Hello,

We sell household goods for people who sit for much of the day, and we'd like to add an unpowered foot massage roller. It lies on the floor in front of a chair, and the user rolls both bare soles over it at once. We expect to sell 30,000 a year.

Each foot must be able to move on its own, forwards and back, and feet up to 100 mm wide should fit. We want firm, blunt pressure points that reach the arch as well as the heel and the ball. The surface should feel warm to bare skin.

It has to slide under a low sofa, so please stay within 300 mm wide, 250 mm long and 90 mm high. People will pick it up with one hand, so no more than 1.2 kg.

It is for seated use only. A seated leg presses with about 150 N. We ask for twice that, 300 N on each side at the same time, even if each foot puts it all on one heel, with no cracks or lasting bends. A foot may also push 100 N sideways against the top of the frame. It must not slide or tip when a heel presses at either end.

Toes must not be drawn in, so no gap in the surface they roll over may exceed 8 mm.

It will live in heated rooms, dry in winter and damp in summer, and meet damp feet. The rollers must turn freely all year. The outer sides will be seen from across the room, so we want them plain, with no fixings showing.

Regards

---

**What the feet ask for**

Two feet have to move independently, often in opposite directions. A roller shared by both would be driven two ways at once, so each foot gets its own set. The hardest load is a heel that puts its whole 300 N on one roller, and both heels may pick the same row. The frame also has to take 100 N sideways at the top.

The first question is what carries the inner ends of the rollers. I could leave the middle open and put two rollers end to end on one axle between two side boards. That axle would span about 222 mm under 600 N: 600 x 222 / 8 = 16,650 N mm, which needs wire of about 7.5 mm even at a proof stress of 400 MPa. A third board in the middle halves the span, and 5 mm wire is then enough. So I take three boards, 16 mm thick, with two clear bays of 110 mm. The width is 3 x 16 + 2 x 110 = 268 mm.

A flat row of rollers would bridge the arch of the foot. I put the rows on a convex arc of 350 mm radius, with the end axles 14.4 mm lower than the middle one. Seven rows at 5.5 degrees stand 33.6 mm apart and take up 220 mm. The boards run 14 mm further at each end, 248 mm in all, to carry the rubber feet out: on 220 mm, a heel slanted beyond about 8 degrees would tip the frame.

**Keeping toes out**

With 21 mm rollers at that pitch, the gap between neighbours is 12.6 mm, and more where their grooves face each other. That fails the 8 mm limit. I could pack the rollers closer, but nine rows on the same arc still leave 9 mm between facing grooves. It takes ten rows, or twenty rollers in place of fourteen. Six fixed guard rods between the seven rows do the job with far less turning. A rod's axis is 16.8 mm from the roller's, so the gap is 16.8 - 10.5 - 2.5 = 3.8 mm at the studs and 6.2 mm at the deepest groove.

Under each end roller the frame would be open for about 21 mm, down to the dowel near the floor, and a toe curled over the end could be drawn in. So a second 12 mm dowel sits in each opening, 4.4 mm from the studs and 5 mm from the dowel below.

**Rollers that turn instead of rubbing**

Wood feels warm, and beech is hard enough for small studs, where pine would dent. Each roller is 108 mm long, with 1 mm free at each end. V-grooves divide it into fifteen rings, and eight lengthwise flutes cut these into studs with flat tips of about 0.9 x 1.2 mm. The ring grooves are 2.4 mm deep and the flutes 2 mm, so 5.2 mm of wood is left over the bore.

The axle stays still and the roller turns on it. The sole drives at 10.5 mm radius and the bore drags at less than 3 mm, so the roller turns before the skin slides. The bore is 5.8 mm on a 5 mm axle. The 0.8 mm of play allows for wood that swells out of round and for a small step where the bores from the two ends meet.

At 420,000 rollers a year, cutting flutes one by one is out. The beech comes off the moulder as fluted rod and is sawn to length. Each end is then bored 54 mm deep and half the rings are turned in the same setting. Tumbling takes off the fibres, and a dip in oil seals the wood and feeds the bore.

**One wire for two jobs**

For the axle I take the load as spread along the bore, since the roller is much stiffer than the wire, and the ends as free to tilt: 300 x 110 / 8 = 4,125 N mm on a section modulus of 12.3 mm3 gives 336 MPa. Cold-drawn 304 stainless has a proof stress of 400 MPa. The same sum for 4 mm wire gives 657 MPa. Loading both bays on one row gives the same moment over the middle board. Stainless also suits damp feet.

Two short axles in each row would mean fourteen pieces, each with at most half the middle board's thickness to bear on. One 259 mm wire right through that board carries both rollers and helps to tie the two side boards together at roller height. The guard rods are the same cut of wire, polished because they show. All thirteen are glued into both side boards.

**Boards with a clean outside**

The boards are planed pine with the grain lengthwise, cut on a CNC router. All three share one outline: 51 mm high at the ends, 73 mm at the crown, with an arch under the middle that leaves a flat at each end. With the bore play taken up, the rollers stand about 2 mm above the top edge.

Through holes would show on the side boards, so their sockets are blind, 12 mm deep with 4 mm of wood behind. They are cut from the same face as the outline. The middle board is drilled through and turned over for its second countersinks. The boards are varnished with the glue faces bare.

Four pine dowels in each bay set its width, two near the floor and two above them under the end rollers. They are 12 mm stock with a turned 9.9 mm tenon at each end, so the shoulders stop the boards 110 mm apart. The side tenon is 11 mm long and the middle one 7.5 mm. Two middle tenons share one hole through the 16 mm board, with 1 mm left for glue.

I buy the 0.8 x 30 mm brads and the self-adhesive rubber feet, 14 mm across and 3 mm high.

**Building from the middle out**

Thirteen wires have to find thirteen blind sockets at once, so the middle board must hold them in line. The dowels are glued into it first. The wires are pushed half way through, and a roller goes on each end of each axle. With 0.1 mm of play over 14.1 mm of straight hole, a wire's tip strays about 0.9 mm. The chamfered tip and the 7 mm countersunk mouth accept 1.5 mm.

PVA goes on the tenons and epoxy in the wire sockets. A frame clamp closes both side boards on the shoulders. A brad driven from below through each side tenon near the floor lets the frame leave the clamp while the glue sets. The rubber feet go on last.

**Check against the brief**

- Foot width 100 mm: met, with bays of 110 mm. Each foot has its own rollers.
- Size: met, at 268 mm wide, 248 mm long and 79 mm high, with bore play included.
- Mass 1.2 kg: to be weighed. The model comes to about 1.14 kg. The wire is 0.53, the boards 0.30, the rollers 0.25 and the dowels 0.06. Of that 0.61 kg is wood, and if it runs 10% heavier than I reckon, the last 0.06 kg is gone. Glue, varnish and oil come on top. If the scales show too much, the guard rods must go down to 4 mm wire, which saves about 0.09 kg and leaves gaps of about 7.2 mm.
- 300 N on each side: met for the axle, at 336 of 400 MPa. To be tested for the pine and the rollers. With both heels centred on one row, the middle board takes about 375 N on 5 x 14.1 mm, or 5.3 MPa across the grain. A side board then sees at most 150 N on 5 x 10 mm, or 3 MPa. A heel off to one side loads the nearer board more. Under a broad load, pine starts to dent at about 3 to 5 MPa. Under a thin wire the wood alongside helps, but if the holes still go oval, the middle board must be beech, about 0.04 kg heavier.
- 100 N sideways: to be tested. The direct pull is small: one socket has about 157 mm2 of glue, so even a single wire would see only 0.6 MPa. The sway of the frame is harder on the short middle tenons, at an estimated 1.3 MPa with eight of them sharing it.
- Gaps of 8 mm: met between the rows, at about 6.7 mm in the deepest groove with all play taken up. Met under the end rollers too: the upper dowels leave 4.4 mm at the studs and 4.4 + 2.4 + 0.4 = 7.2 mm at the deepest groove with the bore play taken up.
- Sliding: to be tested. With bore friction of 0.2, the rollers drag at about 6% of the load, far below what rubber should grip. But a heel slanted at 22 degrees pushes the frame along with 40% of what it presses down, so the test must include that slant.
- Tipping: met for a heel pressing straight down or at a slant of up to about 22 degrees. The end axle is at 99.4 mm and the feet support out to 120.9 mm, so the load line stays inside them up to a slope of 21.5 / 53.6. On boards 220 mm long it would fall outside beyond about 8 degrees, and at 15 degrees about 170 N would tip the frame if the other foot were off it. Lower rows would help, but would leave less room for the dowels and for the arch under the boards. Whether a seated heel ever pushes at a steeper slant than 22 degrees has to be tried.
- Free turning all year: to be tested in dry and damp air.
- Warm surface: met on the rollers, though a toe that dips between them can touch a cool steel rod. That part stays open: the guard rods need a thin plastic sleeve, which isn't in the model yet.
- Plain sides: met. The brads are under the boards.
- Firm, blunt points that reach the arch: to be tested on bare feet.

Three weak spots remain. Standing on one roller would bend its axle, so the frame must be marked for seated use only, and no mark is drawn so far. The wire must be ordered cold drawn, since annealed 304 yields near 230 MPa. And the dowels have unequal ends, so the assembler must put the short one in the middle board.

design.py (build123d, millimetres) builds the pieces and their assembly, and ends with product, the parts list, where each made piece names the folder of its shop programs. Its other words: bodies: what moves as one, the first standing still; joins: how the copies of a body hold; joints: a tree, each at 0 in the pose drawn; order: each copy with the way it comes from, and how far; show: about six seconds of the product at work; carries: the load of its use; yearly: how many are made in a year; spec: the ratings, loads, sizes and flows of such a product.

FILE: design.py
"""Foot massage roller: three arched boards, two bays of seven studded rollers, six guard rods."""
from math import cos, radians, sin, tan

from build123d import *


# Boards: one outline for all three, grain along the length
BAY = 110
BOARD_L, BOARD_T = 248, 16
END_H, CROWN_H = 51, 73
ARCH_W, ARCH_H = 152, 32
SHOULDER_R, TOE_R, EDGE_R = 3, 1.5, 1
SOCKET_DEPTH = 12  # every blind hole of a side board
BOARD_PITCH = BAY + BOARD_T

# Rows: rollers and guard rods alternate on one arc
ROWS, ROW_ANGLE = 7, 5.5
ROW_ARC_R, ROW_CROWN_H = 350, 65

# Roller: ring grooves and flutes cross and leave blunt studs
ROLLER_D, RINGS, RING_PITCH = 21, 15, 7.2
RING_DEPTH, RING_ANGLE = 2.4, 105
FLUTES, FLUTE_DEPTH, FLUTE_ANGLE = 8, 2, 135
ROLLER_L = RINGS * RING_PITCH
RING_ROOT_R, RING_RISE = ROLLER_D / 2 - RING_DEPTH, RING_PITCH / 2 / tan(radians(RING_ANGLE / 2))
BORE_D = 5.8  # soaked with oil, runs on the fixed axle

# Cross dowels, four to a bay: their shoulders set its width and shut the middle board in
DOWEL_D = 12
DOWEL_Y, DOWEL_H = 88, 15  # the far dowels mirror the near ones
UPPER_DOWEL_Y, UPPER_DOWEL_H = 96, 30  # keep toes out from under the end rollers, clear of the brads' tips
TENON_HOLE, TENON_PLAY = 10, 0.1  # the tenons are turned to a glue fit
SIDE_CHAMFER, MIDDLE_CHAMFER = 1, 0.5  # the tenons' lead-ins
GLUE_ROOM = 1  # under each tenon, and between the two in the middle board
TENON_D = TENON_HOLE - TENON_PLAY
SIDE_TENON_L, MIDDLE_TENON_L = SOCKET_DEPTH - GLUE_ROOM, (BOARD_T - GLUE_ROOM) / 2

# Axles and guard rods are one cut of wire: each passes the middle board and is glued in both side boards
ROD_D, ROD_HOLE, ROD_MOUTH = 5, 5.1, 7  # the countersunk mouth leads the wire in and takes up spare glue
END_ROOM, WIRE_CHAMFER = 0.5, 0.5  # at each end
ROD_L = 2 * (BAY + SOCKET_DEPTH - END_ROOM) + BOARD_T

# 21-gauge brads pin the side boards while the glue sets, ten diameters from the tenons' ends
NAIL_D, NAIL_L = 0.8, 30  # driven flush from below through each lower side tenon
NAIL_HEAD_D, NAIL_HEAD_H = 1.2, 0.8
NAIL_X = BOARD_T / 2 + BAY + SIDE_TENON_L - 10 * NAIL_D

# Self-adhesive rubber feet, out past the end rollers' axes so that a heel there doesn't tip the frame
FOOT_D, FOOT_TIP_D, FOOT_H = 14, 11.8, 3  # a stock size
FOOT_Y = 115


def on_arc(count):
    """Places on a board's face, one row apart and symmetric about the crown."""
    angles = [radians((i - (count - 1) / 2) * ROW_ANGLE) for i in range(count)]
    return [(ROW_ARC_R * sin(a), ROW_CROWN_H - ROW_ARC_R * (1 - cos(a))) for a in angles]


AXLE_PLACES, ROD_PLACES = on_arc(ROWS), on_arc(ROWS - 1)
DOWEL_PLACES = [(-DOWEL_Y, DOWEL_H), (DOWEL_Y, DOWEL_H), (-UPPER_DOWEL_Y, UPPER_DOWEL_H), (UPPER_DOWEL_Y, UPPER_DOWEL_H)]
ROLLER_PLACES = [(side * BOARD_PITCH / 2, y, h) for side in (-1, 1) for y, h in AXLE_PLACES]
FRONT = Plane.XY.offset(BOARD_T / 2)
BACK = Plane.XY.rotated((0, 180, 0)).offset(BOARD_T / 2)


def board_outline():
    end, toe = BOARD_L / 2, ARCH_W / 2
    with BuildSketch() as outline:
        with BuildLine():
            Polyline((-toe, 0), (-end, 0), (-end, END_H))
            ThreePointArc((-end, END_H), (0, CROWN_H), (end, END_H))
            Polyline((end, END_H), (end, 0), (toe, 0))
            ThreePointArc((toe, 0), (0, ARCH_H), (-toe, 0))
        make_face()
        fillet(outline.vertices().group_by(Axis.Y)[-1], SHOULDER_R)
        fillet(outline.vertices().group_by(Axis.Y)[0], TOE_R)
    return outline.sketch


def board_blank():
    with BuildPart() as blank:
        extrude(board_outline(), BOARD_T / 2, both=True)
        fillet(blank.faces().filter_by(Axis.Z).edges(), EDGE_R)
    return blank.part


def make_side_board():
    with BuildPart() as board:
        add(board_blank())
        with Locations(FRONT):
            with Locations(*AXLE_PLACES, *ROD_PLACES):
                CounterSinkHole(ROD_HOLE / 2, ROD_MOUTH / 2, SOCKET_DEPTH, 90)
            with Locations(*DOWEL_PLACES):
                Hole(TENON_HOLE / 2, SOCKET_DEPTH)
    return board.part


def make_middle_board():
    with BuildPart() as board:
        add(board_blank())
        with Locations(FRONT, BACK):
            with Locations(*AXLE_PLACES, *ROD_PLACES):
                CounterSinkHole(ROD_HOLE / 2, ROD_MOUTH / 2, BOARD_T, 90)
        with Locations(*DOWEL_PLACES):
            Hole(TENON_HOLE / 2)
    return board.part


def fluted_section():
    half_flute = FLUTE_DEPTH * tan(radians(FLUTE_ANGLE / 2))
    with BuildSketch() as section:
        Circle(ROLLER_D / 2)
        with PolarLocations(ROLLER_D / 2 - FLUTE_DEPTH, FLUTES, start_angle=180 / FLUTES):
            Polygon((0, 0), (FLUTE_DEPTH, -half_flute), (FLUTE_DEPTH, half_flute), align=None, mode=Mode.SUBTRACT)
    return section.sketch


def make_roller():
    grooves = [(RING_ROOT_R + RING_RISE * (i % 2), (i - RINGS) * RING_PITCH / 2) for i in range(2 * RINGS + 1)]
    with BuildPart() as roller:
        extrude(fluted_section(), ROLLER_L / 2, both=True)
        with BuildSketch(Plane.XZ):
            Polygon(*grooves, (ROLLER_D, ROLLER_L / 2), (ROLLER_D, -ROLLER_L / 2), align=None)
        revolve(axis=Axis.Z, mode=Mode.SUBTRACT)
        Hole(BORE_D / 2)
    return roller.part


def make_guard_rod():
    with BuildPart() as rod:
        Cylinder(ROD_D / 2, ROD_L)
        chamfer(rod.edges().filter_by(GeomType.CIRCLE), WIRE_CHAMFER)
    return rod.part


def make_axle():
    return make_guard_rod()


def make_dowel():
    with BuildPart() as dowel:
        Cylinder(DOWEL_D / 2, BAY)
        with BuildSketch():
            Circle(TENON_D / 2)
        extrude(amount=BAY / 2 + SIDE_TENON_L)
        with BuildSketch():
            Circle(TENON_D / 2)
        extrude(amount=-BAY / 2 - MIDDLE_TENON_L)
        chamfer(dowel.edges().sort_by(Axis.Z)[-1], SIDE_CHAMFER)
        chamfer(dowel.edges().sort_by(Axis.Z)[0], MIDDLE_CHAMFER)
    return dowel.part


def make_nail():
    with BuildPart() as nail:
        Cylinder(NAIL_D / 2, NAIL_L, align=(Align.CENTER, Align.CENTER, Align.MAX))
        Cylinder(NAIL_HEAD_D / 2, NAIL_HEAD_H, align=(Align.CENTER, Align.CENTER, Align.MAX))
    return nail.part


def make_foot():
    with BuildPart() as foot:
        Cone(FOOT_TIP_D / 2, FOOT_D / 2, FOOT_H, align=(Align.CENTER, Align.CENTER, Align.MAX))
    return foot.part


def across(x, y=0, height=0):
    """A piece's own z laid across the bays, at a height above the boards' soles."""
    return Pos(x, y, FOOT_H + height) * Plane.YZ.location


def copies(name, count):
    return [f"{name}-{n}" for n in range(1, count + 1)]


BOARDS = ["Side board-1", "Middle board-1", "Side board-2"]
ROLLERS, AXLES, RODS = copies("Roller", 2 * ROWS), copies("Axle", ROWS), copies("Guard rod", ROWS - 1)
DOWELS, FEET = copies("Dowel", 8), copies("Foot", 6)
LEFT, RIGHT, DOWN = [-1, 0, 0], [1, 0, 0], [0, 0, -1]
BAY_LOAD = 300  # newtons, twice what a seated leg presses
SIDE_LOAD = 100  # newtons, a foot pushing outward on a side board

if __name__ == "__main__":
    side_board, middle_board, roller = make_side_board(), make_middle_board(), make_roller()
    axle, guard_rod, dowel, nail, foot = make_axle(), make_guard_rod(), make_dowel(), make_nail(), make_foot()
    assembly = Compound(children=[
        across(-BOARD_PITCH) * side_board,  # Side board-1
        Rot(0, 0, 180) * across(-BOARD_PITCH) * side_board,  # Side board-2
        across(0) * middle_board,  # Middle board-1
        *[across(*place) * roller for place in ROLLER_PLACES],  # Roller
        *[across(0, y, h) * axle for y, h in AXLE_PLACES],  # Axle
        *[across(0, y, h) * guard_rod for y, h in ROD_PLACES],  # Guard rod
        *[Rot(0, 0, turn) * across(BOARD_PITCH / 2, y, h) * dowel for turn in (180, 0) for y, h in DOWEL_PLACES],  # Dowel
        *[Pos(x, y, FOOT_H) * Rot(180, 0, 0) * nail for x in (-NAIL_X, NAIL_X) for y in (-DOWEL_Y, DOWEL_Y)],  # Nail
        *[Pos(x, y, FOOT_H) * foot for x in (-BOARD_PITCH, 0, BOARD_PITCH) for y in (-FOOT_Y, FOOT_Y)],  # Foot
    ])

product = {
    "name": "Foot massage roller",
    "yearly": 30000,
    "pieces": {
        "Side board": {"folder": "side_board", "material": "pine", "finish": "pine"},
        "Middle board": {"folder": "middle_board", "material": "pine", "finish": "pine"},
        "Roller": {"folder": "roller", "material": "beech", "finish": "beech"},
        # The wire is cold drawn, with a proof stress of 400 MPa; the grade is named without its temper
        "Axle": {"folder": "axle", "material": "stainless steel 304", "finish": "stainless steel"},
        "Guard rod": {"folder": "guard_rod", "material": "stainless steel 304", "finish": "polished stainless steel"},
        "Dowel": {"folder": "dowel", "material": "pine", "finish": "pine"},
        "Nail": {"bought": f"brad nail {NAIL_D} x {NAIL_L}", "material": "steel", "finish": "zinc steel", "grams": 0.12},
        "Foot": {"bought": f"FOOT {FOOT_D}x{FOOT_H}"},
    },
    "bodies": {"frame": [], **{name.lower(): [name] for name in ROLLERS}},
    "joins": [
        # PVA on the tenons, epoxy in the wires' sockets
        *[[dowel, board, "glue"] for dowel in DOWELS[:4] for board in BOARDS[:2]],
        *[[dowel, board, "glue"] for dowel in DOWELS[4:] for board in BOARDS[1:]],
        *[[wire, board, "glue"] for wire in AXLES + RODS for board in BOARDS[::2]],
        *[[foot, BOARDS[i // 2], "glue"] for i, foot in enumerate(FEET)],
    ],
    "joints": [
        {"name": f"spin {n}", "type": "hinge", "on": "frame", "moves": f"roller-{n}", "at": [x, y, FOOT_H + h], "axis": RIGHT}
        for n, (x, y, h) in enumerate(ROLLER_PLACES, 1)
    ],
    # Built from the middle out: the middle board holds every wire in line for the side boards' sockets
    "order": [
        {"put": ["Middle board-1"]},
        {"put": DOWELS[:4], "from": LEFT, "travel": 20},
        {"put": DOWELS[4:], "from": RIGHT, "travel": 20},
        {"put": AXLES + RODS, "from": RIGHT, "travel": ROD_L},
        {"put": ROLLERS[:ROWS], "from": LEFT, "travel": ROD_L / 2},
        {"put": ROLLERS[ROWS:], "from": RIGHT, "travel": ROD_L / 2},
        # One stroke of the frame clamp closes both side boards on the shoulders, and their socket floors centre the wires
        {"put": ["Side board-1"], "from": LEFT, "travel": 20},
        {"put": ["Side board-2"], "from": RIGHT, "travel": 20},
        {"put": copies("Nail", 4), "from": DOWN, "travel": NAIL_L + 5},
        {"put": FEET, "from": DOWN, "travel": 10},
    ],
    "show": [
        {"move": {f"spin {n}": turn if n <= ROWS else -turn for n in range(1, 2 * ROWS + 1)}, "seconds": seconds}
        for turn, seconds in ((360, 1.5), (-360, 3), (0, 1.5))
    ],
    "carries": [{"on": bay[2:5], "newtons": BAY_LOAD} for bay in (ROLLERS[:ROWS], ROLLERS[ROWS:])],
    # A heel may put a bay's whole load on one roller
    "spec": {"size": [268, 248, 79], "loads": [
        {"on": ROLLERS[ROWS // 2], "newtons": BAY_LOAD, "way": DOWN},
        {"on": "Side board-2", "newtons": SIDE_LOAD, "way": RIGHT, "at": [BOARD_PITCH - BOARD_T / 2, 0, FOOT_H + CROWN_H - EDGE_R]},
    ]},
}
